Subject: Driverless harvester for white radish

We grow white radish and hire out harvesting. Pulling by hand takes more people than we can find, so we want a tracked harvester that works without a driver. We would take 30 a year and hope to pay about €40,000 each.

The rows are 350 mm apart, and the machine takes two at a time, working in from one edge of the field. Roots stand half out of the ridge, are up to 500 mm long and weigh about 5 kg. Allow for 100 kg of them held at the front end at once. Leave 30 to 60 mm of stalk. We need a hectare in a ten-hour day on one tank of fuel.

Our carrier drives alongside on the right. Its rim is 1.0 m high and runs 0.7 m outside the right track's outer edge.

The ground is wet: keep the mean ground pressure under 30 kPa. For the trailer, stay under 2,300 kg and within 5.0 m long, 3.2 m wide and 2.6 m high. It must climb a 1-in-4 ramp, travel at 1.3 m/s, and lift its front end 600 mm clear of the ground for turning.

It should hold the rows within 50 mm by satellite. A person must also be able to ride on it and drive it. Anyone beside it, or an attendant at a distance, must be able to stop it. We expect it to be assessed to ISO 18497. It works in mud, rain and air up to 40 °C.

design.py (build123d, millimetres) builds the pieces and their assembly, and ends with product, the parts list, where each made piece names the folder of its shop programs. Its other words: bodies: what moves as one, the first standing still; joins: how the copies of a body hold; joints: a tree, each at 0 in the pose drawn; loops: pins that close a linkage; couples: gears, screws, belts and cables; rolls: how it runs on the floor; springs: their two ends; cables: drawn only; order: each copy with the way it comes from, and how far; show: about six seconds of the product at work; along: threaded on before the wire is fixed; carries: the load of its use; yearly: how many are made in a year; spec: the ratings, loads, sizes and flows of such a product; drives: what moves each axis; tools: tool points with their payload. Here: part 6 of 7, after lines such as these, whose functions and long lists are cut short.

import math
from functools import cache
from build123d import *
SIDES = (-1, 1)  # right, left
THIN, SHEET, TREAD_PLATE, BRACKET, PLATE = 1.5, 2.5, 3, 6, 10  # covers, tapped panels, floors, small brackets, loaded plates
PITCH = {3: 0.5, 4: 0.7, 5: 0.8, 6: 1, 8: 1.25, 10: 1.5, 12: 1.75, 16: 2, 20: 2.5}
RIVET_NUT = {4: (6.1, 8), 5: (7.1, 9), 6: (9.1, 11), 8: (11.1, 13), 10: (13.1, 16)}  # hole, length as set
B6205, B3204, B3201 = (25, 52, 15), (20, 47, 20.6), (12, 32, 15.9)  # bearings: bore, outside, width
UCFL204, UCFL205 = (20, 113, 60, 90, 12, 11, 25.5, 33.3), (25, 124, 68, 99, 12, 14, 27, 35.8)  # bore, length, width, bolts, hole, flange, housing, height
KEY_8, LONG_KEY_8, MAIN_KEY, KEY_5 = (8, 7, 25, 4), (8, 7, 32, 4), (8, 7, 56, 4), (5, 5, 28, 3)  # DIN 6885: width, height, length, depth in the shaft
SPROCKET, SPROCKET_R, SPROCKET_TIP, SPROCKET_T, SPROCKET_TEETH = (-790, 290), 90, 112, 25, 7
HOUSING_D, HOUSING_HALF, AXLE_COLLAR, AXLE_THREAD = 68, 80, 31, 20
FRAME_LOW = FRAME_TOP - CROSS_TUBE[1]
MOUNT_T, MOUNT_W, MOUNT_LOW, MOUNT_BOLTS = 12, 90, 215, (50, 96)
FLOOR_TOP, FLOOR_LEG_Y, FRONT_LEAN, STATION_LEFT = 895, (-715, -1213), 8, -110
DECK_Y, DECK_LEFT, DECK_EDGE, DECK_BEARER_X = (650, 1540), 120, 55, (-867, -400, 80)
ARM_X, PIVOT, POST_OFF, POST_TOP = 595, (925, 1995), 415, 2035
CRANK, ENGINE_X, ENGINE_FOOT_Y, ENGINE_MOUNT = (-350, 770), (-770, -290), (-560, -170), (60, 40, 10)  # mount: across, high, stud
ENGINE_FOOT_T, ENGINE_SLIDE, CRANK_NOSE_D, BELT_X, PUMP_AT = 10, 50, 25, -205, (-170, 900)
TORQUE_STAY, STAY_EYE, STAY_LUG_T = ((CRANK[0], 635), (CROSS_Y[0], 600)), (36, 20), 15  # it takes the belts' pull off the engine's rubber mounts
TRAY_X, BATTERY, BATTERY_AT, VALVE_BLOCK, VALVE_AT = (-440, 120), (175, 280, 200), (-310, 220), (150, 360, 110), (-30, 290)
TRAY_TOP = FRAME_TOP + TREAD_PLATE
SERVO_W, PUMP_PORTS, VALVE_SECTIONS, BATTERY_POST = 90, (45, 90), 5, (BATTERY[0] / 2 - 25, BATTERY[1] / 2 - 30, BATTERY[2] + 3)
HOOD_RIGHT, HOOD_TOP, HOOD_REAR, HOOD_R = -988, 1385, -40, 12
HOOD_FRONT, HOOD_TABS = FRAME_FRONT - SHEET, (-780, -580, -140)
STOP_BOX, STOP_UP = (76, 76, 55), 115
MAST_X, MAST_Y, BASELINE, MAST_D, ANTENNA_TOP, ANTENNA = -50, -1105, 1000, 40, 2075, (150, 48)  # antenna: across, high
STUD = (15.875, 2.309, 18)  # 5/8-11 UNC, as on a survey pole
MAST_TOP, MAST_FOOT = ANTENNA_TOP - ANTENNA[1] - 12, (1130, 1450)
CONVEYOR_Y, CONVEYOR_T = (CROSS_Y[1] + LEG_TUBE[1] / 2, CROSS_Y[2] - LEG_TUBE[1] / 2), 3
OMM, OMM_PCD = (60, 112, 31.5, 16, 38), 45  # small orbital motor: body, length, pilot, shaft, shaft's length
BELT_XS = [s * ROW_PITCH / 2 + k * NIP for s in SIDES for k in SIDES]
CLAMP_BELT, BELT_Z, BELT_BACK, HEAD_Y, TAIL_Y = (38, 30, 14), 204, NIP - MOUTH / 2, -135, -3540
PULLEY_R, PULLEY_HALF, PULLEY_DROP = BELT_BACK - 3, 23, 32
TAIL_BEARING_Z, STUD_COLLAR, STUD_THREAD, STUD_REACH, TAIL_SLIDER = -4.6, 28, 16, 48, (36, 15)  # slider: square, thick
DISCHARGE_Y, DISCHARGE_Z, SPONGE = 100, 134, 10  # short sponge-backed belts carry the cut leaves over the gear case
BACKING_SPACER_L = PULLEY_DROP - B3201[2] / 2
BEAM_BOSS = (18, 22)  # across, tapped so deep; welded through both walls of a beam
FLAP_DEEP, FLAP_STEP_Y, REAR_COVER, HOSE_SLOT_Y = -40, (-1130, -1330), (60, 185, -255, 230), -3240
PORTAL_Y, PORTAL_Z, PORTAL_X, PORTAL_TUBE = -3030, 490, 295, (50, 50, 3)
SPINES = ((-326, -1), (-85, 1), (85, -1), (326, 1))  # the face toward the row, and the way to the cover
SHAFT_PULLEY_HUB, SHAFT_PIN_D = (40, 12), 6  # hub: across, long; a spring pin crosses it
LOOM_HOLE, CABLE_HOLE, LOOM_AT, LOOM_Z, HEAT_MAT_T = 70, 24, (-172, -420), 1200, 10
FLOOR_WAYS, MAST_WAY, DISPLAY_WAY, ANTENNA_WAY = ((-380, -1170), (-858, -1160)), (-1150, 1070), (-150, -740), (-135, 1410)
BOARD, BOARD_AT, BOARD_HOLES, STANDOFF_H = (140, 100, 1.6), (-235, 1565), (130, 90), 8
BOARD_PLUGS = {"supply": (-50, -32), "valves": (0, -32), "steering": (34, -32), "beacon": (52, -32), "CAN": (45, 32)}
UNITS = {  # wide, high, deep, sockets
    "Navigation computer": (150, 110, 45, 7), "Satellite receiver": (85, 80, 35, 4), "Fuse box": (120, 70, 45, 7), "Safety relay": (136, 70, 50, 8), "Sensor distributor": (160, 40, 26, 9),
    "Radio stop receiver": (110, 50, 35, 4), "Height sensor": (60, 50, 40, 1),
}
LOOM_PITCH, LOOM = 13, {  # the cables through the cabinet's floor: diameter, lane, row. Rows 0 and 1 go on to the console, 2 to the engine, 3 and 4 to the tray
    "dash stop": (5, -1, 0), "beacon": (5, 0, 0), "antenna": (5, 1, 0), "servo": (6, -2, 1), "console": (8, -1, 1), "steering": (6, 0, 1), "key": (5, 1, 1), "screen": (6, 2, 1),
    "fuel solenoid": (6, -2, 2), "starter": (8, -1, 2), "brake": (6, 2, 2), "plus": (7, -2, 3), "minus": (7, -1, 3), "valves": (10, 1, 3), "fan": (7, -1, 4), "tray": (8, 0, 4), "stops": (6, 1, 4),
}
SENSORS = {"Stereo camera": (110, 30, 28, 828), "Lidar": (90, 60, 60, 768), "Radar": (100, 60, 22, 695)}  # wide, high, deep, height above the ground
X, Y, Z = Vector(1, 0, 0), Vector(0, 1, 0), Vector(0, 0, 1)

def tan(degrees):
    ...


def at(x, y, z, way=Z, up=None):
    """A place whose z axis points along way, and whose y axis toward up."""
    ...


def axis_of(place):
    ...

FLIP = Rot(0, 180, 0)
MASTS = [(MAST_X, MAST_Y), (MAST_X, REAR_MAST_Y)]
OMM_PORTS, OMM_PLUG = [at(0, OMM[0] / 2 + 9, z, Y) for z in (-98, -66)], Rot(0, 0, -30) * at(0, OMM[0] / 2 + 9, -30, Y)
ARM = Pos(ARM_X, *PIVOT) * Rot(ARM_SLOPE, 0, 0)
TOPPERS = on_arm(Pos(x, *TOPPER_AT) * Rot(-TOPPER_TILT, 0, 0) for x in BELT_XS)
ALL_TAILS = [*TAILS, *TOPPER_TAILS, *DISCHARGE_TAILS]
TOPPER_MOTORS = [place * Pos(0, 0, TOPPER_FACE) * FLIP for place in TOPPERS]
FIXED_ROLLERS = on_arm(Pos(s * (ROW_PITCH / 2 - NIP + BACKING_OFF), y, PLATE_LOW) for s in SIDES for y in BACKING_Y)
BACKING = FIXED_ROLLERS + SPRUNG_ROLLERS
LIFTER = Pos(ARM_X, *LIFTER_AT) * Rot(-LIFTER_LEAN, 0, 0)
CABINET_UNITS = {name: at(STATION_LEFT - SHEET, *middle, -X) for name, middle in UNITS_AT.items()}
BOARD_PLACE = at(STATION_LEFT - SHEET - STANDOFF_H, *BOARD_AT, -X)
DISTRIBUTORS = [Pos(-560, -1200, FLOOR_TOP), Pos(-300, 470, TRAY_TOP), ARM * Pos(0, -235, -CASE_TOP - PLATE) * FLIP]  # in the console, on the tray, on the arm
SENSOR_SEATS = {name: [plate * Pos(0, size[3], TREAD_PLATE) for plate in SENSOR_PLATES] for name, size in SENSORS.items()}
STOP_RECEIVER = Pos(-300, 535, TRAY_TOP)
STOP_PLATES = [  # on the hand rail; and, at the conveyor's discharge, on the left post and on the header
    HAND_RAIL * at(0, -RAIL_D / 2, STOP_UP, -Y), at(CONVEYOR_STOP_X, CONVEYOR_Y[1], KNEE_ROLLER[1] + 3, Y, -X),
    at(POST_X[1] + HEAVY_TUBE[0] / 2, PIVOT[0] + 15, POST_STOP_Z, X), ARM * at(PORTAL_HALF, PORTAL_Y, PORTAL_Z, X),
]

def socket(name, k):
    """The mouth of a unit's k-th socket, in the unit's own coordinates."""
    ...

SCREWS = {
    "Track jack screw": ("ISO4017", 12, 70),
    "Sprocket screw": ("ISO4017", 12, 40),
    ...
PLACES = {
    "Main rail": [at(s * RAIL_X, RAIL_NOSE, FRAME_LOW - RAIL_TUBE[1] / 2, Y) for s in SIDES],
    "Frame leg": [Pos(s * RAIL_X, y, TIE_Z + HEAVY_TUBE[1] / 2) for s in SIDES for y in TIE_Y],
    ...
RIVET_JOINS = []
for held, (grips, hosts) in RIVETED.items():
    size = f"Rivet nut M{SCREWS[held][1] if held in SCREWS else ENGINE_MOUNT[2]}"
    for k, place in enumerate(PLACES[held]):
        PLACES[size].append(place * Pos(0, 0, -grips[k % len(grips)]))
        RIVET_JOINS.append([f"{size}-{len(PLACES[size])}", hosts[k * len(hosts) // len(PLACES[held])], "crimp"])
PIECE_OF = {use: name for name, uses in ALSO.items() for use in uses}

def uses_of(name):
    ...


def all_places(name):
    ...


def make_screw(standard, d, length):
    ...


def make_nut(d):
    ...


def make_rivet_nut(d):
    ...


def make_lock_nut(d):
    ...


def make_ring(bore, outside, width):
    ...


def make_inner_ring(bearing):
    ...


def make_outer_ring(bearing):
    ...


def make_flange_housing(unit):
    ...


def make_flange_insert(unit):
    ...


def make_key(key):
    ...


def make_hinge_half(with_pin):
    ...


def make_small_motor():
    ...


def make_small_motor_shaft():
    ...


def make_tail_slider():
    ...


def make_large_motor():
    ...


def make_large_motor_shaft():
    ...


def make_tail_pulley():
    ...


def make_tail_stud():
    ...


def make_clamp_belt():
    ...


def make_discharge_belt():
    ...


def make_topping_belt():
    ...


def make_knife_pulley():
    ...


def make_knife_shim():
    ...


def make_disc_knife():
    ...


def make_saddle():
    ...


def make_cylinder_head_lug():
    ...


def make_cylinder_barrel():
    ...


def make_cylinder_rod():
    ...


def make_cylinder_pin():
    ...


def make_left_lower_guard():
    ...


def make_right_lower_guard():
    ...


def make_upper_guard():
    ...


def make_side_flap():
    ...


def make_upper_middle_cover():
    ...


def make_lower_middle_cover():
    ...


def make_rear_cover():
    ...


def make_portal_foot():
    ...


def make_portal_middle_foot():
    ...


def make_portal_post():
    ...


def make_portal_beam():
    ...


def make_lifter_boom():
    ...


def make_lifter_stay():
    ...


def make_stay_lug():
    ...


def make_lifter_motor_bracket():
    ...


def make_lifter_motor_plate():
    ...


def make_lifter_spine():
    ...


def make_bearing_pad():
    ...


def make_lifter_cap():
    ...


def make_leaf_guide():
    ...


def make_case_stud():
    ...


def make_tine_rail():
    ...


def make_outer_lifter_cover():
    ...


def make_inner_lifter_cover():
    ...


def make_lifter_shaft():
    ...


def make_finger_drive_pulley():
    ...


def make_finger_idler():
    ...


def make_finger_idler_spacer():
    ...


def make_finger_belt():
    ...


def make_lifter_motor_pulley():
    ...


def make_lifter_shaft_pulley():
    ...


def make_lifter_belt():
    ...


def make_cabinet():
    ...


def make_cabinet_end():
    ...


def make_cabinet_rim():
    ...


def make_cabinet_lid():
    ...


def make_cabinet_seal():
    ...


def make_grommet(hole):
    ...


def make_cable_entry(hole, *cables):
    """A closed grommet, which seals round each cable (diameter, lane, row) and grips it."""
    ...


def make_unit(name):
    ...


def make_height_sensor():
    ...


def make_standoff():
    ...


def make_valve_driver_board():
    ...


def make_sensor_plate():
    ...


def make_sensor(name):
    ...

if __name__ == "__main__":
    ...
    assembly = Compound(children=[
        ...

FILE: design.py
        *[place * make_screw(*SCREWS["Motor plate screw"]) for place in PLACES["Motor plate screw"]],  # Motor plate screw
        *[place * make_large_motor() for place in PLACES["Clamp motor"]],  # Clamp motor
        *[place * make_large_motor_shaft() for place in PLACES["Clamp motor shaft"]],  # Clamp motor shaft
        *[place * make_key(LONG_KEY_8) for place in PLACES["Clamp motor key"]],  # Clamp motor key
        *[place * make_screw(*SCREWS["Clamp motor screw"]) for place in PLACES["Clamp motor screw"]],  # Clamp motor screw
        *[place * make_tail_stud() for place in PLACES["Tail stud"]],  # Tail stud
        *[place * make_tail_pulley() for place in PLACES["Tail pulley"]],  # Tail pulley
        *[place * make_inner_ring(B3204) for place in PLACES["Tail bearing inner ring"]],  # Tail bearing inner ring
        *[place * make_outer_ring(B3204) for place in PLACES["Tail bearing outer ring"]],  # Tail bearing outer ring
        *[place * make_lock_nut(STUD_THREAD) for place in PLACES["Tail bearing nut"]],  # Tail bearing nut
        *[place * make_tail_slider() for place in PLACES["Tail slider"]],  # Tail slider
        *[place * make_screw(*SCREWS["Tail jack screw"]) for place in PLACES["Tail jack screw"]],  # Tail jack screw
        *[place * make_nut(12) for place in PLACES["Tail jack nut"]],  # Tail jack nut
        *[place * make_lock_nut(STUD_THREAD) for place in PLACES["Tail stud nut"]],  # Tail stud nut
        *[place * make_clamp_belt() for place in PLACES["Clamp belt"]],  # Clamp belt
        *[place * make_discharge_belt() for place in PLACES["Discharge belt"]],  # Discharge belt
        *[place * make_small_motor() for place in PLACES["Topper motor"]],  # Topper motor
        *[place * make_small_motor_shaft() for place in PLACES["Topper motor shaft"]],  # Topper motor shaft
        *[place * make_screw(*SCREWS["Topper motor screw"]) for place in PLACES["Topper motor screw"]],  # Topper motor screw
        *[place * make_key(KEY_5) for place in PLACES["Knife pulley key"]],  # Knife pulley key
        *[place * make_knife_pulley() for place in PLACES["Knife pulley"]],  # Knife pulley
        *[place * make_screw(*SCREWS["Knife pulley screw"]) for place in PLACES["Knife pulley screw"]],  # Knife pulley screw
        *[place * make_ring(6.4, 22, 1.6) for place in PLACES["Knife pulley washer"]],  # Knife pulley washer
        *[place * make_knife_shim() for place in PLACES["Knife shim"]],  # Knife shim
        *[place * make_disc_knife() for place in PLACES["Disc knife"]],  # Disc knife
        *[place * make_screw(*SCREWS["Knife screw"]) for place in PLACES["Knife screw"]],  # Knife screw
        *[place * make_topping_belt() for place in PLACES["Topping belt"]],  # Topping belt
        *[place * make_saddle() for place in PLACES["Saddle"]],  # Saddle
        *[place * make_cylinder_head_lug() for place in PLACES["Cylinder head lug"]],  # Cylinder head lug
        *[place * make_screw(*SCREWS["Saddle screw"]) for place in PLACES["Saddle screw"]],  # Saddle screw
        *[place * make_cylinder_barrel() for place in PLACES["Lift cylinder barrel"]],  # Lift cylinder barrel
        *[place * make_cylinder_rod() for place in PLACES["Lift cylinder rod"]],  # Lift cylinder rod
        *[place * make_cylinder_pin() for place in PLACES["Cylinder pin"]],  # Cylinder pin
        *[place * make_lock_nut(16) for place in PLACES["Cylinder pin nut"]],  # Cylinder pin nut
        *[place * make_right_lower_guard() for place in PLACES["Right lower guard"]],  # Right lower guard
        *[place * make_left_lower_guard() for place in PLACES["Left lower guard"]],  # Left lower guard
        *[place * make_upper_guard() for place in PLACES["Upper guard"]],  # Upper guard
        *[place * make_side_flap() for place in PLACES["Side flap"]],  # Side flap
        *[place * make_hinge_half(True) for place in PLACES["Flap hinge pin half"]],  # Flap hinge pin half
        *[place * make_hinge_half(False) for place in PLACES["Flap hinge socket half"]],  # Flap hinge socket half
        *[place * make_screw(*SCREWS["Flap screw"]) for place in PLACES["Flap screw"]],  # Flap screw
        *[place * make_upper_middle_cover() for place in PLACES["Upper middle cover"]],  # Upper middle cover
        *[place * make_lower_middle_cover() for place in PLACES["Lower middle cover"]],  # Lower middle cover
        *[place * make_screw(*SCREWS["Guard screw"]) for place in all_places("Guard screw")],  # Guard screw
        *[place * make_rear_cover() for place in PLACES["Rear cover"]],  # Rear cover
        *[place * make_screw(*SCREWS["Rear cover screw"]) for place in PLACES["Rear cover screw"]],  # Rear cover screw
        *[place * make_portal_foot() for place in PLACES["Portal foot"]],  # Portal foot
        *[place * make_portal_middle_foot() for place in PLACES["Portal middle foot"]],  # Portal middle foot
        *[place * make_portal_post() for place in PLACES["Portal post"]],  # Portal post
        *[place * make_portal_beam() for place in PLACES["Portal beam"]],  # Portal beam
        *[place * make_screw(*SCREWS["Portal screw"]) for place in all_places("Portal screw")],  # Portal screw
        *[place * make_lifter_boom() for place in PLACES["Lifter boom"]],  # Lifter boom
        *[place * make_lifter_stay() for place in PLACES["Lifter stay"]],  # Lifter stay
        *[place * make_stay_lug() for place in PLACES["Stay lug"]],  # Stay lug
        *[place * make_lifter_motor_bracket() for place in PLACES["Lifter motor bracket"]],  # Lifter motor bracket
        *[place * make_lifter_motor_plate() for place in PLACES["Lifter motor plate"]],  # Lifter motor plate
        *[place * make_lifter_spine() for place in PLACES["Lifter spine"]],  # Lifter spine
        *[place * make_lifter_cap() for place in PLACES["Lifter cap"]],  # Lifter cap
        *[place * make_leaf_guide() for place in PLACES["Leaf guide"]],  # Leaf guide
        *[place * make_bearing_pad() for place in PLACES["Bearing pad"]],  # Bearing pad
        *[place * make_case_stud() for place in PLACES["Case stud"]],  # Case stud
        *[place * make_tine_rail() for place in PLACES["Tine rail"]],  # Tine rail
        *[place * make_screw(*SCREWS["Boom screw"]) for place in PLACES["Boom screw"]],  # Boom screw
        *[place * make_screw(*SCREWS["Stay screw"]) for place in PLACES["Stay screw"]],  # Stay screw
        *[place * make_lifter_shaft() for place in PLACES["Lifter shaft"]],  # Lifter shaft
        *[place * make_ring(SHAFT_PIN_D - 2.4, SHAFT_PIN_D, SHAFT_PULLEY_HUB[0]) for place in PLACES["Lifter shaft pin"]],  # Lifter shaft pin
        *[place * make_flange_housing(UCFL204) for place in PLACES["Lifter bearing housing"]],  # Lifter bearing housing
        *[place * make_flange_insert(UCFL204) for place in PLACES["Lifter bearing insert"]],  # Lifter bearing insert
        *[place * make_screw(*SCREWS["Lifter bearing screw"]) for place in PLACES["Lifter bearing screw"]],  # Lifter bearing screw
        *[place * make_finger_drive_pulley() for place in PLACES["Finger drive pulley"]],  # Finger drive pulley
        *[place * make_screw(*SCREWS["Finger pulley set screw"]) for place in PLACES["Finger pulley set screw"]],  # Finger pulley set screw
        *[place * make_finger_idler() for place in PLACES["Finger idler"]],  # Finger idler
        *[place * make_inner_ring(B3201) for place in PLACES["Finger bearing inner ring"]],  # Finger bearing inner ring
        *[place * make_outer_ring(B3201) for place in PLACES["Finger bearing outer ring"]],  # Finger bearing outer ring
        *[place * make_finger_idler_spacer() for place in PLACES["Finger idler spacer"]],  # Finger idler spacer
        *[place * make_screw(*SCREWS["Finger idler screw"]) for place in PLACES["Finger idler screw"]],  # Finger idler screw
        *[place * make_lock_nut(12) for place in all_places("Finger idler nut")],  # Finger idler nut
        *[place * make_finger_belt() for place in PLACES["Finger belt"]],  # Finger belt
        *[place * make_outer_lifter_cover() for place in PLACES["Outer lifter cover"]],  # Outer lifter cover
        *[place * make_inner_lifter_cover() for place in PLACES["Inner lifter cover"]],  # Inner lifter cover
        *[place * make_screw(*SCREWS["Lifter cover screw"]) for place in PLACES["Lifter cover screw"]],  # Lifter cover screw
        *[place * make_small_motor() for place in PLACES["Lifter motor"]],  # Lifter motor
        *[place * make_small_motor_shaft() for place in PLACES["Lifter motor shaft"]],  # Lifter motor shaft
        *[place * make_screw(*SCREWS["Lifter motor screw"]) for place in PLACES["Lifter motor screw"]],  # Lifter motor screw
        *[place * make_key(KEY_5) for place in PLACES["Lifter motor key"]],  # Lifter motor key
        *[place * make_lifter_motor_pulley() for place in PLACES["Lifter motor pulley"]],  # Lifter motor pulley
        *[place * make_lifter_shaft_pulley() for place in PLACES["Lifter shaft pulley"]],  # Lifter shaft pulley
        *[place * make_screw(*SCREWS["Lifter pulley set screw"]) for place in PLACES["Lifter pulley set screw"]],  # Lifter pulley set screw
        *[place * make_lifter_belt() for place in PLACES["Lifter belt"]],  # Lifter belt
        *[place * make_cabinet() for place in PLACES["Cabinet"]],  # Cabinet
        *[place * make_cabinet_end() for place in PLACES["Cabinet end"]],  # Cabinet end
        *[place * make_cabinet_rim() for place in PLACES["Cabinet rim"]],  # Cabinet rim
        *[place * make_cabinet_lid() for place in PLACES["Cabinet lid"]],  # Cabinet lid
        *[place * make_cabinet_seal() for place in PLACES["Cabinet seal"]],  # Cabinet seal
        *[place * make_grommet(LOOM_HOLE) for place in PLACES["Loom grommet"]],  # Loom grommet
        *[place * make_grommet(CABLE_HOLE) for place in PLACES["Cable grommet"]],  # Cable grommet
        *[place * make_cable_entry(LOOM_HOLE, *LOOM.values()) for place in PLACES["Cable entry plate"]],  # Cable entry plate
        *[place * make_cable_entry(CABLE_HOLE, (5, 0, 2)) for place in PLACES["Antenna lead seal"]],  # Antenna lead seal
        *[place * make_screw(*SCREWS["Cabinet screw"]) for place in PLACES["Cabinet screw"]],  # Cabinet screw
        *[place * make_screw(*SCREWS["Cabinet lid screw"]) for place in PLACES["Cabinet lid screw"]],  # Cabinet lid screw
        *[place * make_unit("Navigation computer") for place in PLACES["Navigation computer"]],  # Navigation computer
        *[place * make_unit("Satellite receiver") for place in PLACES["Satellite receiver"]],  # Satellite receiver
        *[place * make_unit("Fuse box") for place in PLACES["Fuse box"]],  # Fuse box
        *[place * make_unit("Safety relay") for place in PLACES["Safety relay"]],  # Safety relay
        *[place * make_screw(*SCREWS["Unit screw"]) for place in PLACES["Unit screw"]],  # Unit screw
        *[place * make_standoff() for place in PLACES["Board standoff"]],  # Board standoff
        *[place * make_valve_driver_board() for place in PLACES["Valve driver board"]],  # Valve driver board
        *[place * make_screw(*SCREWS["Board screw"]) for place in PLACES["Board screw"]],  # Board screw
        *[place * make_unit("Sensor distributor") for place in PLACES["Sensor distributor"]],  # Sensor distributor
        *[place * make_screw(*SCREWS["Distributor screw"]) for place in PLACES["Distributor screw"]],  # Distributor screw
        *[place * make_unit("Radio stop receiver") for place in PLACES["Radio stop receiver"]],  # Radio stop receiver
        *[place * make_height_sensor() for place in PLACES["Height sensor"]],  # Height sensor
        *[place * make_screw(*SCREWS["Height sensor screw"]) for place in all_places("Height sensor screw")],  # Height sensor screw
        *[place * make_sensor_plate() for place in PLACES["Sensor plate"]],  # Sensor plate
        *[place * make_screw(*SCREWS["Sensor plate screw"]) for place in PLACES["Sensor plate screw"]],  # Sensor plate screw
        *[place * make_sensor("Stereo camera") for place in PLACES["Stereo camera"]],  # Stereo camera
        *[place * make_sensor("Lidar") for place in PLACES["Lidar"]],  # Lidar
        *[place * make_sensor("Radar") for place in PLACES["Radar"]],  # Radar
        *[place * make_screw(*SCREWS["Sensor screw"]) for place in PLACES["Sensor screw"]],  # Sensor screw
        *[place * make_rivet_nut(4) for place in PLACES["Rivet nut M4"]],  # Rivet nut M4
        *[place * make_rivet_nut(5) for place in PLACES["Rivet nut M5"]],  # Rivet nut M5
        *[place * make_rivet_nut(6) for place in PLACES["Rivet nut M6"]],  # Rivet nut M6
        *[place * make_rivet_nut(8) for place in PLACES["Rivet nut M8"]],  # Rivet nut M8
        *[place * make_rivet_nut(10) for place in PLACES["Rivet nut M10"]],  # Rivet nut M10
    ])

# The product
TRANSAXLE = "hydrostatic transaxle: 38 cm3 variable pump, 28 cm3 hydraulic motor, 280 bar, 22:1, steering clutches, spring-applied wet brakes 1600 N m, 12 V 1.5 A brake release and bypass valve, axle encoders"
DIESEL = "three-cylinder diesel engine 26 kW at 2400 rpm, with starter motor, 12 V 60 A alternator, electronic governor on CAN and speed encoder"
SERVO = "rotary servo actuator 12 V 4 A, 20 N m, with encoder and CAN"
KEY_8_NAME, KEY_5_NAME = "parallel key DIN6885 A 8 x 7 x 25, steel C45", "parallel key DIN6885 A 5 x 5 x 28, steel C45"
MESH = "woven wire mesh 1.2 x 0.4, cut to size"
HINGE_NAME = "weld-on hinge of drop profile, 16 x 80, lift-off"
LATCH = "toggle latch 150 with keeper, zinc steel, 2500 N"
STOP = "emergency stop station, 30 mm head, 2 NC"
PRECLEANER = "air precleaner with dust bowl, 100 mm pipe"
BEACON_NAME = "sounder beacon 12 V 6 W, red"
DISPLAY_NAME = "touch screen 10 inch, 12 V 12 W, VESA 75"
CONVEYOR_ROLLER = "conveyor roller 50 x 520 on ball bearings, spindle tapped M8"
UCFL204_NAME, UCFL205_NAME = "two-bolt flange ball bearing FL204, 20 mm shaft, with grub screws", "two-bolt flange ball bearing FL205, 25 mm shaft, for M10 at 99, with grub screws"
OMM_NAME = "hydraulic orbital motor OMM 32 cm3, 40 N m, 16 mm shaft, with speed encoder"
BEARING_STEEL = "bearing steel 100Cr6"
B3201_NAME, B3204_NAME = "double-row ball bearing 3201-2RS, 12 x 32 x 15.9", "double-row ball bearing 3204-2RS, 20 x 47 x 20.6"
MUD_SEAL_NAME, NJ205_NAME = "cassette mud seal 25 x 52 x 8, NBR lips on a steel sleeve, packed with grease", "cylindrical roller bearing NJ205, 25 x 52 x 15, C0 27 kN, packed with grease"
OMR_NAME = "hydraulic orbital motor OMR 100 cm3, 240 N m at 175 bar, 25 mm shaft, with speed encoder"
RAM_NAME = "hydraulic cylinder 40/25 x 400, fork ends for 20 mm pins, 180 bar, with position encoder and flanged-on load-holding valve"
STEEL, S355, C45, IRON = "mild steel S235", "structural steel S355", "steel C45", "cast iron"
DARK, ORANGE, WHITE, BLACK, GREY, ZINC = "#35373a paint", "#e8581c paint", "#f0efe9 paint", "#1c1c1e paint", "#b4b7b8 paint", "zinc steel"


def made(folder, finish, material=STEEL, **more):
    return {"folder": folder, "material": material, "finish": finish, **more}


def bought(name, material, finish, grams, **more):
    return {"bought": name, "material": material, "finish": finish, "grams": grams, **more}


def thread(male, d, z0, z1, pitch=None):
    return {"male": male, "d": d, "pitch": pitch or PITCH[d], "from": [0, 0, z0], "to": [0, 0, z1]}


def threads_for(piece, name, count, grip):
    """The tapped holes of a bought piece, for the nearest screws of that name; grip is what they clamp."""
    _, d, length = SCREWS[name]
    nearest = sorted((PLACES[piece][0].inverse() * place for place in PLACES[name]), key=lambda place: place.position.length)[:count]
    return [{"male": False, "d": d, "pitch": PITCH[d], "from": rounded((place * Pos(0, 0, -grip)).position), "to": rounded((place * Pos(0, 0, -length - 2)).position)} for place in nearest]


def copies_for(use):
    name = PIECE_OF.get(use, use)
    served = [other for other in uses_of(name) for _ in PLACES[other]]
    return [f"{name}-{k + 1}" for k, other in enumerate(served) if other == use]


def every(*names):
    return [copy for name in names for copy in copies_for(name)]


def share(k, parts, *names):
    """The k-th of so many equal shares of each name's copies, counted from 0."""
    return [copy for name in names for copy in every(name)[k * len(PLACES[name]) // parts:(k + 1) * len(PLACES[name]) // parts]]


def place_of(copy):
    name, _, number = copy.rpartition("-")
    return all_places(name)[int(number) - 1]


def rounded(vector, digits=3):
    return [round(v, digits) + 0 for v in vector]


def paired(a, b, how="weld"):
    """Joins between two lists of copies: the longer is shared out in even runs among the shorter."""
    count = max(len(a), len(b))
    return [[a[k * len(a) // count], b[k * len(b) // count], how] for k in range(count)]


def joined(a, b, how="weld"):
    return paired(every(a), every(b), how)


def crossed(a, b, how="weld"):
    return [[p, q, how] for p in a for q in b]


def hinge(name, on, place, **more):
    return {"name": name, "type": "hinge", "on": on, "moves": name, "at": rounded(place.position), "axis": rounded(axis_of(place), 6), **more}


def put(copies, way, travel=150):
    return [{"put": copies, "from": rounded(way, 6), "travel": travel}]


def fit(copies, travel=80, sense=1):
    """Steps that bring each copy along its own z axis; those that come the same way go together."""
    ways = {}
    for copy in copies:
        ways.setdefault(tuple(rounded(axis_of(place_of(copy)) * sense, 6)), []).append(copy)
    return [step for way, alike in ways.items() for step in put(alike, way, travel)]


def screw_in(*names):
    return [step for name in names for step in fit(every(name), SCREWS[name][2] + 5)]


def rivet_nut(d, grams):
    length = RIVET_NUT[d][1]
    return bought(f"knurled steel rivet nut M{d}, small countersunk head", STEEL, ZINC, grams, threads=[thread(False, d, d + 1 - length, -length)])


def stock_pulley(bore, held_by):
    set_screw = {"male": False, "d": 6, "pitch": PITCH[6], "from": [0, bore / 2 + 14, 0], "to": [0, bore / 2, 0]}
    return bought(f"flanged toothed pulley 8M, 36 teeth, for a 21 mm belt, bore {bore} with {held_by} and M6 hole", STEEL, "blackened steel", 1350, threads=[set_screw])


def nuts_in(*hosts):
    """The rivet nuts that are set in those pieces or copies."""
    return [nut for nut, host, _ in RIVET_JOINS if host in hosts or host.rpartition("-")[0] in hosts]


def set_nuts(*hosts):
    return fit(nuts_in(*hosts), 20)


def by_path(copies, *moves):
    return [{"put": copies, "path": [rounded(move, 4) for move in moves]}]


def laid_on(name):
    return [{"put": [copy], "in_place": "wound"} for copy in every(name)]


def first(copy):
    return [{"put": [copy]}]


def group(name, *steps):
    return [{"group": name, "steps": [step for some in steps for step in some]}]


def stop_station(k):
    return [*fit(share(k, 4, "Emergency stop box", "Emergency stop button")), *fit(share(k, 4, "Stop box screw"), 15)]


BELTS = ("outer right", "inner right", "inner left", "outer left")
ROLLER_COUNT = len(FIXED_ROLLERS)
ARM_WELDMENT = ("Gear case tube", "Gear case end", "Pivot boss", "Drive plate", "Upright", "Head plate", "Outer arm beam", "Inner arm beam", "Beam boss", "Tail plate", "Topper hanger", "Topper plate", "Roller lug", "Swing pin", "Spring lug",
                "Tail jack lug", "Topper motor pad", "Discharge post", "Discharge plate", "Guard brace")
ARM_BEAMS = ["Outer arm beam-1", *every("Inner arm beam"), "Outer arm beam-2"]
HEAD_SHAFTS = ["Short head shaft-1", *every("Long head shaft"), "Short head shaft-2"]
LIFTER_COVERS = ["Outer lifter cover-1", *every("Inner lifter cover"), "Outer lifter cover-2"]
UP, ALONG = axis_of(ARM), Plane(ARM).y_dir
CASE_UP = axis_of(LIFTER)
ARM_STEPS = [
    # the arm's frame is welded
    *first("Drive plate-1"), *put(every("Gear case tube"), -UP), *put(["Gear case end-1"], -X), *put(["Gear case end-2"], X), *fit(every("Pivot boss")), *fit(every("Upright")), *fit(every("Head plate")),
    *put(ARM_BEAMS, UP), *fit(every("Beam boss")), *put(every("Tail plate", "Roller lug", "Swing pin", "Spring lug", "Topper hanger"), -UP), *fit(every("Topper plate"), 80, -1), *fit(every("Topper motor pad"), 40),
    *put(every("Tail jack lug", "Discharge post"), UP), *put(every("Discharge plate"), UP), *put(share(0, 2, "Guard brace"), -X), *put(share(1, 2, "Guard brace"), X),
    *put(share(0, 2, "Backing spacer"), -UP, 30), *fit(every("Pivot bush")), *set_nuts("Gear case tube", "Outer arm beam", "Inner arm beam", "Guard brace"),
    # shafts, gears and motors
    *[step for k in range(4) for step in fit(share(2 * k, 8, "Head bearing housing", "Head bearing insert"), 40)], *fit([copy for k in range(4) for copy in share(2 * k, 8, "Head bearing screw")], 30),
    *by_path(every("Drive pulley")[1::2], UP * (BELT_Z - DISCHARGE_Z), ALONG * 400), *put(every("Drive pulley")[::2], ALONG, 200),
    *[step for k in range(4) for step in (*group(f"head shaft {k + 1}", first(HEAD_SHAFTS[k]), fit(share(k, 4, "Drive pulley key"), 20)), *put([f"@head shaft {k + 1}"], UP, 330), *fit(share(2 * k + 1, 8, "Head bearing housing", "Head bearing insert")))],
    *fit([copy for k in range(4) for copy in share(2 * k + 1, 8, "Head bearing screw")], 30), *screw_in("Drive pulley set screw"), *[step for key in every("Gear key") for step in by_path([key], axis_of(place_of(key)) * 12, -UP * 200)],
    *put(["Gear-2", "Gear-3"], -UP), *fit(["Gear set screw-2", "Gear set screw-3"], 20), *put(["Gear-1", "Gear-4"], -UP), *put(every("Motor plate"), -UP), *screw_in("Motor plate screw"),
    *[step for k in range(2) for step in (*group(f"clamp motor {k + 1}", [{"put": share(k, 2, "Clamp motor", "Clamp motor shaft")}], fit(share(k, 2, "Clamp motor key"), 20)), *put([f"@clamp motor {k + 1}"], -UP))],

    *screw_in("Clamp motor screw"), *fit(["Sensor distributor-3"]), *fit(share(2, 3, "Distributor screw"), 12), *fit(["Gear set screw-1", "Gear set screw-4"], 120),
    # rollers, tail pulleys and toppers
    *[step for k in range(ROLLER_COUNT) for step in (
        *group(f"tension arm {k + 1}", first(f"Tension arm-{k + 1}"), put([f"Backing spacer-{ROLLER_COUNT + k + 1}"], -UP, 30)), *put([f"@tension arm {k + 1}"], -UP, 40))],
    *fit(every("Swing washer"), 30), *fit(every("Swing nut"), 30), *put(every("Tension spring"), -UP, 40),
    *[step for k in range(len(BACKING)) for step in (
        *group(f"roller {k + 1}", first(f"Backing roller-{k + 1}"), put(share(k, len(BACKING), "Backing bearing inner ring", "Backing bearing outer ring"), -UP)), *put([f"@roller {k + 1}"], -UP, 60))],
    *screw_in("Backing screw"),
    *[step for k in range(4) for step in (*group(f"tail jack {k + 1}", first(f"Tail jack screw-{k + 1}"), fit([f"Tail jack nut-{k + 1}"], 110, -1)), *put([f"@tail jack {k + 1}"], -ALONG, 105))],
    *[step for k in range(len(ALL_TAILS)) for step in (
        *group(f"tail pulley {k + 1}", first(f"Tail pulley-{k + 1}"), fit(share(k, len(ALL_TAILS), "Tail bearing inner ring", "Tail bearing outer ring"), 60, -1), fit([f"Tail stud-{k + 1}"]), fit([f"Tail bearing nut-{k + 1}"])),
        *put([f"@tail pulley {k + 1}"], -axis_of(ALL_TAILS[k])))],
    *fit(every("Tail slider"), 60), *fit(every("Tail stud nut"), 42),
    *[step for k, place in enumerate(TOPPERS) for step in (
        *group(f"topper motor {k + 1}", [{"put": share(k, 4, "Topper motor", "Topper motor shaft")}], fit([f"Knife pulley key-{k + 1}"], 15)),
        *by_path([f"@topper motor {k + 1}"], axis_of(place) * 3, Plane(place).y_dir * 75, -axis_of(place) * 200))],
    *screw_in("Topper motor screw"),
    *[step for k in (1, 3, 0, 2) for step in (
        *group(f"knife {k + 1}", first(f"Knife pulley-{k + 1}"), fit([f"Knife shim-{k // 2 + 1}"] if k % 2 else []), put([f"Disc knife-{k + 1}"], axis_of(TOPPERS[k])), fit(share(k, 4, "Knife screw"), 25)),
        *put([f"@knife {k + 1}"], -axis_of(TOPPERS[k]), 60))],
    *fit(every("Knife pulley washer"), 40), *screw_in("Knife pulley screw"), *laid_on("Topping belt"), *laid_on("Discharge belt"), *laid_on("Clamp belt"),
    *group("saddle", first("Saddle-1"), put(every("Cylinder head lug"), -UP)), *put(["@saddle"], UP, 300), *screw_in("Saddle screw"),
    # guards
    *[step for k, s in enumerate(SIDES) for step in (
        *group(f"upper guard {k + 1}", first(f"Upper guard-{k + 1}"), put(share(k, 2, "Flap hinge pin half", "Flap hinge socket half"), X * s), put([f"Side flap-{k + 1}"], -UP)), *put([f"@upper guard {k + 1}"], X * s, 250))],
    *put(every("Right lower guard", "Left lower guard", "Upper middle cover", "Lower middle cover"), UP, 200), *put(every("Rear cover"), ALONG), *screw_in("Guard screw", "Guard side screw", "Flap screw", "Rear cover screw"),
    *set_nuts("Left lower guard"), *fit(every("Height sensor")), *screw_in("Height sensor screw"),
]
CASE_STEPS = [
    # the cases are threaded on the cross shaft, from its middle outward
    *first("Lifter shaft-1"), *put(every("Lifter shaft pulley"), X, 420), *fit(every("Lifter shaft pin"), 60, -1), *put(["Finger drive pulley-2"], -X, 400), *put(["Finger drive pulley-3"], X, 400),
    *[step for k, (x, way) in sorted(enumerate(SPINES), key=lambda spine: abs(spine[1][0])) for step in (
        *group(f"spine {k + 1}", first(f"Lifter spine-{k + 1}"), put(share(k, 4, "Lifter cap", "Case stud") + (share(k // 3, 2, "Leaf guide") if k % 3 == 0 else []), X * way), fit(share(k, 4, "Tine rail", "Bearing pad")),
               set_nuts(f"Lifter spine-{k + 1}"), put([f"Finger idler spacer-{k + 1}"], X * way),
               group(f"finger idler {k + 1}", first(f"Finger idler-{k + 1}"), put(share(k, 4, "Finger bearing inner ring", "Finger bearing outer ring"), -X * way)),
               put([f"@finger idler {k + 1}"], X * way), fit([f"Finger idler screw-{k + 1}"]), fit([f"Finger idler nut-{k + 1}"]),
               fit(share(k, 4, "Lifter bearing housing", "Lifter bearing insert"), 50), fit(share(k, 4, "Lifter bearing screw"), 30)),
        *put([f"@spine {k + 1}"], X * math.copysign(1, x), 400))],
    *put(["Finger drive pulley-1"], -X), *put(["Finger drive pulley-4"], X), *screw_in("Finger pulley set screw"),
]
LIFTER_STEPS = [
    *first("Portal beam-1"), *put(every("Portal post"), -UP), *put(every("Portal foot", "Portal middle foot"), -UP), *put(every("Stay lug"), ALONG), *fit(every("Lifter boom")), *put(every("Lifter motor bracket"), -ALONG),
    *fit(["Stop plate-4"]), *set_nuts("Lifter boom", "Portal post", "Stay lug"), *stop_station(3), *group("cases", CASE_STEPS), *put(["@cases"], -Y, 300),
    *[step for k, (_, way) in enumerate(SPINES) for step in by_path(share(k, 4, "Boom screw"), X * way * 40, -Y * 400)], *laid_on("Finger belt"),
    *put(LIFTER_COVERS[:1], -X), *put(LIFTER_COVERS[3:], X), *[step for cover, way in zip(LIFTER_COVERS[1:3], (1, -1)) for step in by_path([cover], X * way * 4, -CASE_UP * 200, X * way * 10, -CASE_UP * 800)], *screw_in("Lifter cover screw"),
    *group("lifter drive", first("Lifter motor plate-1"), fit(every("Lifter motor", "Lifter motor shaft"), 80, -1), screw_in("Lifter motor screw"), fit(every("Lifter motor key"), 15), put(every("Lifter motor pulley"), -X)),
    *by_path(["@lifter drive"], -ALONG * 60, -UP * 300), *fit(every("Motor slide screw"), 35), *fit(every("Motor slide nut"), 20), *fit(every("Lifter pulley set screw"), 50), *laid_on("Lifter belt"),
]


def cable(d, *corners, finish="black rubber"):
    """A cable or hose through the corners, bent at 3.5 diameters. A corner is a point on the frame, or (body, point)."""
    bodies, points = zip(*[c if len(tuple(c)) == 2 else ("frame", c) for c in corners])
    points = [Vector(p) for p in points]
    legs = [b - a for a, b in zip(points, points[1:])]
    setbacks = [0, *[3.5 * d * tan(a.get_angle(b) / 2) for a, b in zip(legs, legs[1:])], 0]
    through = []
    for k, leg in enumerate(legs):
        way, fill = leg.normalized(), min(1, 0.95 * leg.length / (setbacks[k] + setbacks[k + 1] + 1e-9))
        through += [[bodies[j], rounded(points[j] + way * s * setbacks[j] * fill, 1), rounded(way)] for j, s in ((k, 1), (k + 1, -1))]
    return {"d": d, "finish": finish, "through": through}


def out_of(place, reach, body="frame"):
    """The mouth of a socket or port, and the corner that lies so far in front of it."""
    return [(body, (place * Pos(0, 0, z)).position) for z in (0, reach)]


def into(place, reach, body="frame"):
    return out_of(place, reach, body)[::-1]


def along_arm(*points):
    return [("arm lift", (ARM * Pos(*p)).position) for p in points]


def cabinet_socket(name, k, depth):
    """From a socket in the cabinet out to the layer in which its cable runs."""
    place = CABINET_UNITS[name] * socket(name, k) if name in UNITS else BOARD_PLACE * Pos(*BOARD_PLUGS[name], BOARD[2] + 10)
    return out_of(place, depth - (STATION_LEFT - place.position.X))


def patch(d, a, j, b, k, depth):
    return cable(d, *cabinet_socket(a, j, depth), *cabinet_socket(b, k, depth)[::-1])


def loom(name, unit, k, depth):
    """A cable's diameter, and its way from a socket down through the cabinet's floor, to where it turns or leaves the hood."""
    d, lane, row = LOOM[name]
    x, y = LOOM_AT[0] + LOOM_PITCH * lane, LOOM_AT[1] + LOOM_PITCH * (row - 2)
    z, end = (LOOM_Z + 7, LOOM_Z - 7, 1080, 980, 994)[row], HOOD_FRONT - 60 if row < 2 else HOOD_REAR + 50
    return [d, *cabinet_socket(unit, k, depth), (STATION_LEFT - depth, y, HOOD_TOP + 105), (x, y, HOOD_TOP + 45), (x, y, z), *([(x, end, z)] if row != 2 else [])]


def to_console(name, unit, k, depth):
    *way, (x, _, z) = loom(name, unit, k, depth)
    return [*way, (x, -1125 - LOOM_PITCH * LOOM[name][1], z)]


def distributor(n, k, reach):
    return out_of(DISTRIBUTORS[n] * socket("Sensor distributor", k), reach, "arm lift" if n == 2 else "frame")


def under_floor(k, lane, row):
    """From a socket of the console's distributor down through the floor."""
    x, y, reach = FLOOR_WAYS[0][0] + 12 * lane, FLOOR_WAYS[0][1] + 12 * row, 40 + 8 * (8 - k)
    return [*distributor(0, k, reach), (x, y, FLOOR_TOP + 34 + reach)], x, y


def sensor_cable(name, k, lane):
    start, x, y = under_floor(k, lane, -1)
    return cable(5, *start, (x, y, SENSORS[name][3]), *into(SENSOR_SEATS[name][0] * Pos(0, 0, -12) * FLIP, 12))


def rear_sensor_cable(name, k):
    """From the tray down before the deck, and under it to the tail."""
    start = distributor(1, k, 60)
    x, _, z = start[1][1]
    return cable(5, *start, (x, DECK_Y[0] - 15, z), (x + 110, DECK_Y[0] - 15, FRAME_LOW - 25), *into(SENSOR_SEATS[name][1] * Pos(0, 0, -12) * FLIP, 60))


def stop_gland(k, reach, body="frame"):
    return into(STOP_PLATES[k] * at(33, -STOP_BOX[1] / 2 - 16, 28, -Y), reach, body)


def up_mast(n, x, z):
    """Up inside a mast from its foot, and out of its back."""
    mast_x, y = MASTS[n]
    return [(mast_x + x, y, MAST_FOOT[n] - 40), (mast_x + x, y - 4, z), (mast_x + x / 3, y + 48, z)]


def valve_port(section, side, z):
    x, y = VALVE_AT[0] + 30 * side, VALVE_AT[1] + (section - 2) * VALVE_BLOCK[1] / VALVE_SECTIONS
    return [(x, y, TRAY_TOP + VALVE_BLOCK[2] + 14), (x, y, z)]


def to_arm(section, side, lane):
    """From a valve's port round the oil tank to the posts, and up between them; the length above is slack for the lift."""
    y, z = 778 + 22 * section, 770 + 48 * (4 - section) + 12 * (1 - side)
    start = valve_port(section, side, z)
    return [*start, (start[0][0], y, z), (ARM_X + lane, y, z), (ARM_X + lane, RISER_Y, 1480)]


def riser(lane, z):
    """The same way, for a cable from the tray."""
    return [(-130, 600, z), (-100, 795, z), (ARM_X + lane, 795, z), (ARM_X + lane, 795, 1000), (ARM_X + lane, RISER_Y, 1480)]


def topper_port(k, j):
    """From a topper motor's port down under the leaves' way."""
    return [*out_of(TOPPER_MOTORS[k] * OMM_PORTS[j], 86 - 20 * j, "arm lift"), *along_arm((BELT_XS[k], -501 - 25 * j, -20))]


def under_covers(x, y):
    """Up between the inner beams, and down the arm to the lifters."""
    return along_arm((x, -380, -110), (x, -380, 268), (x, y, 268), (x, y, 350))


def over_portal(x, z):
    """On from there up the middle post, and behind the portal's beam over the left row."""
    return [*under_covers(x, HOSE_SLOT_Y + 20), *along_arm((x - 50, PORTAL_Y - 90, 360), (x - 50, PORTAL_Y + 35, 400), (x - 50, PORTAL_Y + 35, z), (PORTAL_X - 40, PORTAL_Y + 35, z))]


RISER_Y, VALVE_Z = PIVOT[0] - 42, TRAY_TOP + VALVE_BLOCK[2] - 40
POSTS = [(BATTERY_AT[0] + BATTERY_POST[0], BATTERY_AT[1] + s * BATTERY_POST[1], TRAY_TOP + BATTERY_POST[2]) for s in SIDES]
PUMP = [at(ENGINE_X[1] + z, PUMP_AT[0] + 50, PUMP_AT[1], Y) for z in PUMP_PORTS]
ANTENNA_SOCKETS = [Pos(x, y + 48, ANTENNA_TOP - ANTENNA[1]) * FLIP for x, y in MASTS]
STOP_SOCKETS = [STOP_RECEIVER * socket("Radio stop receiver", k) for k in range(4)]
SERVO_WAY, AXLE_WAY, SERVO_FEED = under_floor(5, 1, 1), under_floor(4, -1, 1), (FLOOR_WAYS[0][0], FLOOR_WAYS[0][1] + 24)

product = {
    "name": "Driverless tracked radish harvester",
    "yearly": 30,
    "pieces": {
        "Main rail": made("main_rail", DARK),
        "Frame leg": made("frame_leg", DARK),
        "Track tie": made("track_tie", DARK, S355),
        "Track beam plate": made("track_beam_plate", DARK),
        "Roller housing": made("roller_housing", DARK),
        "Jack lug": made("jack_lug", DARK),
        "Cross member": made("cross_member", DARK, S355),
        "Post beam": made("post_beam", DARK),
        "Tail member": made("tail_member", DARK),
        "Right edge rail": made("right_edge_rail", DARK),
        "Left edge rail": made("left_edge_rail", DARK),
        "Station rail": made("station_rail", DARK),
        "Nose member": made("nose_member", DARK),
        "Engine bearer": made("engine_bearer", DARK),
        "Axle mount": made("axle_mount", DARK),
        "Axle strut": made("axle_strut", DARK),
        "Door post": made("door_post", DARK),
        "Door outrigger": made("door_outrigger", DARK),
        "Door rest arm": made("door_rest_arm", DARK),
        "Rear floor leg": made("rear_floor_leg", DARK),
        "Front floor leg": made("front_floor_leg", DARK),
        "Floor bearer": made("floor_bearer", DARK),
        "Step plate": made("step_plate", DARK),
        "Step cheek": made("step_cheek", DARK),
        "Step rung": made("step_rung", DARK),
        "Tie-down eye": made("tie_down_eye", DARK),
        "Deck bearer": made("deck_bearer", DARK),
        "Deck sill": made("deck_sill", DARK),
        "Arm post": made("arm_post", "#4a4440 paint", S355),
        "Post head": made("post_head", BLACK),
        "Post tie": made("post_tie", DARK),
        "Post brace": made("post_brace", DARK),
        "Post strut": made("post_strut", DARK),
        "Conveyor leg": made("conveyor_leg", DARK),
        "Cylinder foot lug": made("cylinder_foot_lug", DARK),
        "Torque stay lug": made("torque_stay_lug", DARK),
        "Roller axle": made("roller_axle", "bare steel", C45, threads=[thread(True, AXLE_THREAD, s * (HOUSING_HALF + 24), s * (HOUSING_HALF + 52)) for s in SIDES]),
        "Roller bearing inner ring": {"bought": "BEARING 6205"},
        "Roller bearing outer ring": {"bought": "BEARING 6205"},
        "Roller seal sleeve": bought(MUD_SEAL_NAME, STEEL, "bright steel", 24),
        "Roller seal case": bought(MUD_SEAL_NAME, STEEL, "blackened steel", 36),
        "Road wheel": made("road_wheel", "#2a2b2d paint", IRON),
        "Road wheel nut": {"bought": "ISO7040 M20"},
        "Idler wheel": made("idler_wheel", "#2a2b2d paint", IRON),
        "Idler axle": made("idler_axle", "bare steel", C45, threads=[thread(True, AXLE_THREAD, s * 50, s * 85) for s in SIDES]),
        "Idler bearing inner ring": bought(NJ205_NAME, BEARING_STEEL, "bright steel", 45),
        "Idler bearing outer ring": bought(NJ205_NAME, BEARING_STEEL, "bright steel", 95),
        "Idler spacer": made("idler_spacer", ZINC),
        "Take-up block": made("take_up_block", ZINC),
        "Idler nut": {"bought": "ISO7040 M20"},
        "Sprocket": made("sprocket", BLACK, C45),
        "Track": bought("rubber track 450 x 90 x 43, steel cords and cores", "rubber NR", "#2b2b2b rubber", 78000, flexible=True),
        "Deck": made("deck", "#9a9c9e paint"),
        "Transaxle case": bought(TRANSAXLE, IRON, "#3a3c3e paint", 128000, threads=threads_for("Transaxle case", "Transaxle screw", 8, MOUNT_T) + threads_for("Transaxle case", "Belt guard screw", 4, THIN)),
        "Transaxle half shaft": bought(TRANSAXLE, "alloy steel 42CrMo4", "blackened steel", 7000, threads=threads_for("Transaxle half shaft", "Sprocket screw", 6, SPROCKET_T)),
        "Transaxle input shaft": bought(TRANSAXLE, "alloy steel 42CrMo4", "bare steel", 600),
        "Transaxle trunnion": bought(TRANSAXLE, "alloy steel 42CrMo4", "bare steel", 120),
        "Engine mount": bought("rubber buffer 60 x 40, two studs M10", "rubber NR", "black rubber", 230, threads=[thread(True, 10, 0, -25), thread(True, 10, 40, 65)]),
        "Engine block": bought(DIESEL, IRON, "#4b5a66 paint", 184000, threads=threads_for("Engine block", "Pump screw", 2, 12) + threads_for("Engine block", "Torque stay screw", 1, STAY_EYE[1])),
        "Engine crankshaft": bought(DIESEL, "alloy steel 42CrMo4", "bare steel", 16000),
        "Engine nut": {"bought": "ISO7040 M10"},
        "Main pulley": made("main_pulley", BLACK, IRON),
        "Main pulley key": bought("parallel key DIN6885 A 8 x 7 x 56, steel C45", C45, "bare steel", 24),
        "Main belt": bought("cogged wedge belt XPB 1600, 16.3 x 13, of a matched set", "rubber", "black rubber", 290, flexible=True),
        "Torque stay": bought("turnbuckle link M16 with rubber-bushed 12 mm eyes and lock nuts, 280 to 345 long", C45, ZINC, 750),
        "Belt guard": made("belt_guard", DARK),
        "Belt guard lid": made("belt_guard_lid", DARK),
        "Gear pump": bought("hydraulic gear pump 16 cm3, 38 L/min, 180 bar", "aluminium A380", "#9a9c9e paint", 3600),
        "Radiator": bought("radiator with shroud, 500 x 660", "aluminium 3003-H14", "#3a3a38 paint", 14000),
        "Fuel tank right wall": made("fuel_tank_right_wall", "#2b2826 paint"),
        "Fuel tank left wall": made("fuel_tank_left_wall", "#2b2826 paint"),
        "Fuel tank end": made("fuel_tank_end", "#2b2826 paint"),
        "Tank cover post": made("tank_cover_post", "#2b2826 paint"),
        "Tank cover": made("tank_cover", "#2b2826 paint"),
        "Filler neck": made("filler_neck", "#2b2826 paint"),
        "Filler cap": bought("vented push-on fuel cap, 60 mm neck", "rubber NBR", "#8a8580 rubber", 110),
        "Fuel outlet": made("fuel_outlet", "#2b2826 paint"),
        "Tank breather": bought("push-on tank breather with filter and roll-over valve, 8 mm", "rubber NBR", "black rubber", 12),
        "Oil tank right wall": made("oil_tank_right_wall", GREY),
        "Oil tank left wall": made("oil_tank_left_wall", GREY),
        "Oil tank end": made("oil_tank_end", GREY),
        "Oil tank baffle": made("oil_tank_baffle", GREY),
        "Suction pipe": made("suction_pipe", GREY),
        "Drain boss": made("drain_boss", GREY),
        "Drain washer": bought("copper washer DIN7603 A 12 x 18", "copper", "copper", 2),
        "Filter ring": made("filter_ring", GREY),
        "Oil cooler": bought("oil cooler 0.25 kW/K, 60 L/min, with 12 V 10 A fan and thermostat", "aluminium 3003-H14", BLACK, 11000),
        "Return filter": bought("tank-top return filter with O-ring, filler cap, dipstick and breather, 60 L/min", "aluminium A380", BLACK, 900),
        "Equipment tray": made("equipment_tray", DARK),
        "Battery": bought("lead-acid starter battery 12 V 80 Ah", "PP", "black plastic", 19500),
        "Battery fuse": bought("battery post clamp with starter stud and 60 A fuse", "brass C360", "#a8281c plastic", 120),
        "Battery frame": made("battery_frame", DARK),
        "Battery strap": made("battery_strap", ZINC),
        "Valve block": bought("hydraulic valve block, 12 V 1.5 A coils: load-sensing inlet that unloads the pump; lift, with its own relief valve at 100 bar; belts, topper, lifters and conveyor, each with a flow regulator; relief 160 bar", IRON, "#2d4a78 paint", 21000),
        "Servo guard": made("servo_guard", WHITE),
        "Lever servo case": bought(SERVO, "aluminium A380", BLACK, 1900, threads=threads_for("Lever servo case", "Servo screw", 4, TREAD_PLATE)),
        "Lever servo shaft": bought(SERVO, C45, "bare steel", 87),
        "Speed lever": made("speed_lever", ZINC),
        "Lever pin": bought("spring pin ISO8752 5 x 30", "spring steel", "blackened steel", 3),
        "Speed link": made("speed_link", ZINC),
        "Link bush": bought("sintered bush 10 x 14 x 6", "sintered bronze", "bronze", 3),
        "Link pin": bought("shoulder screw 10 x 6.4, M8", "alloy steel 42CrMo4", "blackened steel", 16, threads=[thread(True, 8, 0, -PLATE)]),
        "Hood front": made("hood_front", ORANGE),
        "Hood back": made("hood_back", ORANGE),
        "Hood rib": made("hood_rib", ORANGE),
        "Service panel": made("service_panel", ORANGE),
        "Heat mat": bought("self-adhesive foil-faced heat insulation mat, 10 mm, cut to size", "foam", "#b4b7b8 plastic", 60),
        "Door skin": made("door_skin", ORANGE),
        "Door rear rim": made("door_rear_rim", ORANGE),
        "Door front rim": made("door_front_rim", ORANGE),
        "Door sill": made("door_sill", ORANGE),
        "Door inner frame": made("door_inner_frame", ORANGE),
        "Screen ribs": made("screen_ribs", "#77736a paint"),
        "Upper mesh": bought(MESH, "stainless steel 304", "#8b8778 paint", 600),
        "Lower mesh": bought(MESH + ", small", "stainless steel 304", "#8b8778 paint", 200),
        "Inner mesh": bought(MESH + ", middle", "stainless steel 304", "#8b8778 paint", 250),
        "Grab handle": made("grab_handle", BLACK),
        "Grab handle foot": made("grab_handle_foot", BLACK),
        "Door hinge pin half": bought(HINGE_NAME, STEEL, ZINC, 74),
        "Door hinge socket half": bought(HINGE_NAME, STEEL, ZINC, 45),
        "Door latch": bought(LATCH, ZINC, ZINC, 110),
        "Latch keeper": bought(LATCH, ZINC, ZINC, 25),
        "Door guide": made("door_guide", BLACK),
        "Floor": made("floor", WHITE),
        "Step panel": made("step_panel", WHITE),
        "Foot tread": made("foot_tread", WHITE),
        "Vent mesh": bought("perforated steel sheet 0.8 mm, 2 mm holes, cut to size", "stainless steel 304", "#77797a paint", 100),
        "Door catch": bought("rotary door catch with lever", "zinc", "#9fa5a3 paint", 380),
        "Nose panel": made("nose_panel", "#5b5f6b paint"),
        "Console shell": made("console_shell", WHITE),
        "Console bead": made("console_bead", WHITE),
        "Console back": made("console_back", WHITE),
        "Console hatch": made("console_hatch", WHITE),
        "Console lug": made("console_lug", WHITE),
        "Side console": made("side_console", WHITE),
        "Side console wall": made("side_console_wall", WHITE),
        "Side console cleat": made("side_console_cleat", ORANGE),
        "Steering valve": bought("proportional steering valve, two 12 V 1.5 A coils", IRON, "#2d4a78 paint", 2600, threads=threads_for("Steering valve", "Steering valve screw", 4, SHEET)),
        "Hand rail": made("hand_rail", BLACK),
        "Rail shelf": made("rail_shelf", WHITE),
        "Rail brace": made("rail_brace", BLACK),
        "Stop plate": made("stop_plate", BLACK),
        "Emergency stop box": bought(STOP, "ABS", "#b9bab8 plastic", 150, threads=threads_for("Emergency stop box", "Stop box screw", 2, TREAD_PLATE)),
        "Emergency stop button": bought(STOP, "PA6", "#c4162a plastic", 20),
        "Joystick": bought("two-axis joystick with CAN, 12 V", "PA6", "black plastic", 420),
        "Lifter switch": bought("lever switch 12 V 5 A with ball knob", "PA6", "black plastic", 80),
        "Key switch": bought("key switch 12 V 30 A: off, run, start", "PA6", "black plastic", 90),
        "Hand lever": bought("speed lever with angle sensor, 5 V", "PA6", "black plastic", 650),
        "Seat": bought("tractor seat on slide rails, vinyl over foam", "PVC", "#161c28 plastic", 9500),
        "Air cleaner": bought("dry air cleaner 190 mm, on its foot", "PP", "black plastic", 3200),
        "Precleaner bowl": bought(PRECLEANER, "PC", "#c9b088 plastic", 750, threads=[thread(True, 8, 136, 160), *threads_for("Precleaner bowl", "Precleaner screw", 1, 13)]),
        "Precleaner lid": bought(PRECLEANER, "PP", "black plastic", 280),
        "Precleaner nut": {"bought": "DIN315 M8"},
        "Front mast": made("front_mast", BLACK),
        "Rear mast": made("rear_mast", BLACK),
        "Mast lug": made("mast_lug", BLACK),
        "Mast plug": made("mast_plug", BLACK, threads=[thread(True, STUD[0], 15.5, 12 + STUD[2], STUD[1])]),
        "Antenna": bought("GNSS antenna 150 mm, 5/8-11 socket", "ASA", "#e4e2dc plastic", 380, threads=[thread(False, STUD[0], 4, 22, STUD[1])]),
        "Beacon plate": made("beacon_plate", BLACK),
        "Beacon base": bought(BEACON_NAME, "ABS", "black plastic", 260, threads=threads_for("Beacon base", "Beacon screw", 2, TREAD_PLATE)),
        "Beacon lens": bought(BEACON_NAME, "PC", "#e0141e plastic", 180),
        "Display bracket": made("display_bracket", BLACK),
        "Touch screen": bought(DISPLAY_NAME, "ABS", "black plastic", 1100, threads=threads_for("Touch screen", "Display screw", 4, TREAD_PLATE)),
        "Touch screen glass": bought(DISPLAY_NAME, "glass", "#6f8fc0 plastic", 150),
        "Leaf chute": made("leaf_chute", ORANGE),
        "Conveyor front rail": made("conveyor_front_rail", "#c4c2c0 paint"),
        "Conveyor rear rail": made("conveyor_rear_rail", "#c4c2c0 paint"),
        "Conveyor bed": made("conveyor_bed", "#c4c2c0 paint"),
        "Conveyor nose bed": made("conveyor_nose_bed", "#c4c2c0 paint"),
        "Conveyor roller spindle": bought(CONVEYOR_ROLLER, STEEL, ZINC, 450, threads=threads_for("Conveyor roller spindle", "Conveyor roller screw", 2, CONVEYOR_T)),
        "Conveyor roller": bought(CONVEYOR_ROLLER, STEEL, ZINC, 1100),
        "Drum tube": made("drum_tube", ZINC),
        "Drum stub": made("drum_stub", ZINC),
        "Drum hub": made("drum_hub", ZINC),
        "Drum bearing housing": bought(UCFL204_NAME, IRON, GREY, 420),
        "Drum bearing insert": bought(UCFL204_NAME, "bearing steel 100Cr6", "bright steel", 130),
        "Drum bearing nut": {"bought": "ISO7040 M10"},
        "Conveyor motor": bought(OMM_NAME, IRON, BLACK, 2000, threads=threads_for("Conveyor motor", "Conveyor motor screw", 3, CONVEYOR_T)),
        "Conveyor motor shaft": bought(OMM_NAME, "alloy steel 42CrMo4", "bare steel", 230, threads=[thread(False, 6, OMM[4], OMM[4] - 16)]),
        "Drum motor flange": made("drum_motor_flange", "#c4c2c0 paint"),
        "Drum key": bought(KEY_5_NAME, C45, "bare steel", 3),
        "Conveyor belt": bought("conveyor belt 482 x 3, white nitrile rubber on fabric, joined by wire lacing", "rubber NBR", "#d3d5da rubber", 8500, flexible=True),
        "Catch pad": bought("self-adhesive sponge rubber sheet, 20 mm, cut to size", "foam", "black rubber", 640),
        "Root ramp": made("root_ramp", "#c4c2c0 paint"),
        "Gear case tube": made("gear_case_tube", DARK),
        "Gear case end": made("gear_case_end", DARK),
        "Pivot boss": made("pivot_boss", DARK),
        "Pivot bush": bought("flanged sintered bush 25 x 32 x 25, flange 39 x 3.5", "sintered bronze", "bronze", 65),
        "Pivot pin": made("pivot_pin", ZINC, C45),
        "Drive plate": made("drive_plate", DARK),
        "Upright": made("upright", DARK),
        "Head plate": made("head_plate", DARK),
        "Discharge post": made("discharge_post", DARK),
        "Discharge plate": made("discharge_plate", DARK),
        "Outer arm beam": made("outer_arm_beam", DARK, S355),
        "Inner arm beam": made("inner_arm_beam", DARK, S355),
        "Beam boss": made("beam_boss", DARK, threads=[thread(False, 10, 0, -BEAM_BOSS[1])]),
        "Tail plate": made("tail_plate", DARK),
        "Topper hanger": made("topper_hanger", DARK),
        "Topper plate": made("topper_plate", DARK),
        "Topper motor pad": made("topper_motor_pad", DARK),
        "Roller lug": made("roller_lug", DARK),
        "Swing pin": made("swing_pin", DARK, threads=[thread(True, 10, -2.5, -17)]),
        "Spring lug": made("spring_lug", DARK),
        "Guard brace": made("guard_brace", DARK),
        "Tension arm": made("tension_arm", DARK),
        "Swing washer": bought("large washer ISO7093 M10", STEEL, ZINC, 12),
        "Swing nut": {"bought": "ISO7040 M10"},
        "Tension spring": made("tension_spring", "blackened steel", "spring steel"),
        "Backing roller": made("backing_roller", ZINC),
        "Backing bearing inner ring": bought(B3201_NAME, BEARING_STEEL, "bright steel", 18),
        "Backing bearing outer ring": bought(B3201_NAME, BEARING_STEEL, "bright steel", 40),
        "Backing spacer": made("backing_spacer", DARK, threads=[thread(False, 12, BACKING_SPACER_L, 0)]),
        "Short head shaft": made("short_head_shaft", "bare steel", C45),
        "Long head shaft": made("long_head_shaft", "bare steel", C45),
        "Head bearing housing": bought(UCFL205_NAME, IRON, "#2f5d46 paint", 535),
        "Head bearing insert": bought(UCFL205_NAME, BEARING_STEEL, "bright steel", 170),
        "Drive pulley": made("drive_pulley", BLACK, IRON),
        "Drive pulley key": bought(KEY_8_NAME, C45, "bare steel", 10),
        "Gear": made("gear", IRON, IRON),
        "Gear key": bought(KEY_8_NAME, C45, "bare steel", 10),
        "Motor plate": made("motor_plate", DARK),
        "Clamp motor": bought(OMR_NAME, IRON, BLACK, 6600),
        "Clamp motor shaft": bought(OMR_NAME, "alloy steel 42CrMo4", "bare steel", 500),
        "Clamp motor key": bought("parallel key DIN6885 A 8 x 7 x 32, steel C45", C45, "bare steel", 13),
        "Tail stud": made("tail_stud", ZINC, C45, threads=[thread(True, STUD_THREAD, PULLEY_DROP + 4, PULLEY_DROP + STUD_REACH), thread(True, STUD_THREAD, TAIL_BEARING_Z, TAIL_BEARING_Z - 21)]),
        "Tail pulley": made("tail_pulley", BLACK, IRON),
        "Tail bearing inner ring": bought(B3204_NAME, BEARING_STEEL, "bright steel", 50),
        "Tail bearing outer ring": bought(B3204_NAME, BEARING_STEEL, "bright steel", 110),
        "Tail bearing nut": {"bought": "ISO7040 M16"},
        "Tail slider": made("tail_slider", ZINC),
        "Tail jack nut": {"bought": "ISO4032 M12"},
        "Tail stud nut": {"bought": "ISO7040 M16"},
        "Clamp belt": bought("wide V-belt 38 x 14, 7220 long, corded, joined by a hinged fastener", "rubber", "black rubber", 4200, flexible=True),
        "Discharge belt": bought("wide V-belt 38 x 14, 875 long, corded, joined by a hinged fastener, with a sponge rubber back of 10 mm", "rubber", "black rubber", 640, flexible=True),
        "Topper motor": bought(OMM_NAME, IRON, BLACK, 2000, threads=threads_for("Topper motor", "Topper motor screw", 3, PLATE)),
        "Topper motor shaft": bought(OMM_NAME, "alloy steel 42CrMo4", "bare steel", 230, threads=[thread(False, 6, OMM[4], OMM[4] - 16)]),
        "Knife pulley key": bought(KEY_5_NAME, C45, "bare steel", 3),
        "Knife pulley": made("knife_pulley", BLACK, IRON),
        "Knife pulley washer": bought("large washer 6.4 x 22", STEEL, ZINC, 4),
        "Knife shim": made("knife_shim", ZINC),
        "Disc knife": made("disc_knife", "bright steel", "tool steel O1"),
        "Topping belt": bought("wide V-belt 38 x 14, 1250 long, corded", "rubber", "black rubber", 750, flexible=True),
        "Saddle": made("saddle", ORANGE),
        "Cylinder head lug": made("cylinder_head_lug", ORANGE),
        "Lift cylinder barrel": bought(RAM_NAME, "steel", "#a8281c paint", 3900),
        "Lift cylinder rod": bought(RAM_NAME, "steel, hard chromed", "chrome", 2600),
        "Cylinder pin": bought("pivot bolt 20 x 46, M16", C45, ZINC, 190, threads=[thread(True, 16, -46, -68)]),
        "Cylinder pin nut": {"bought": "ISO7040 M16"},
        "Right lower guard": made("right_lower_guard", ORANGE),
        "Left lower guard": made("left_lower_guard", ORANGE),
        "Upper guard": made("upper_guard", ORANGE),
        "Side flap": made("side_flap", ORANGE),
        "Flap hinge pin half": bought(HINGE_NAME, STEEL, ZINC, 74),
        "Flap hinge socket half": bought(HINGE_NAME, STEEL, ZINC, 45),
        "Upper middle cover": made("upper_middle_cover", ORANGE),
        "Lower middle cover": made("lower_middle_cover", ORANGE),
        "Rear cover": made("rear_cover", ORANGE),
        "Portal foot": made("portal_foot", BLACK),
        "Portal middle foot": made("portal_middle_foot", BLACK),
        "Portal post": made("portal_post", BLACK),
        "Portal beam": made("portal_beam", BLACK),
        "Lifter boom": made("lifter_boom", BLACK),
        "Lifter stay": made("lifter_stay", BLACK),
        "Stay lug": made("stay_lug", BLACK),
        "Lifter motor bracket": made("lifter_motor_bracket", BLACK),
        "Lifter motor plate": made("lifter_motor_plate", BLACK),
        "Lifter spine": made("lifter_spine", WHITE),
        "Lifter cap": made("lifter_cap", WHITE),
        "Leaf guide": made("leaf_guide", WHITE),
        "Bearing pad": made("bearing_pad", WHITE),
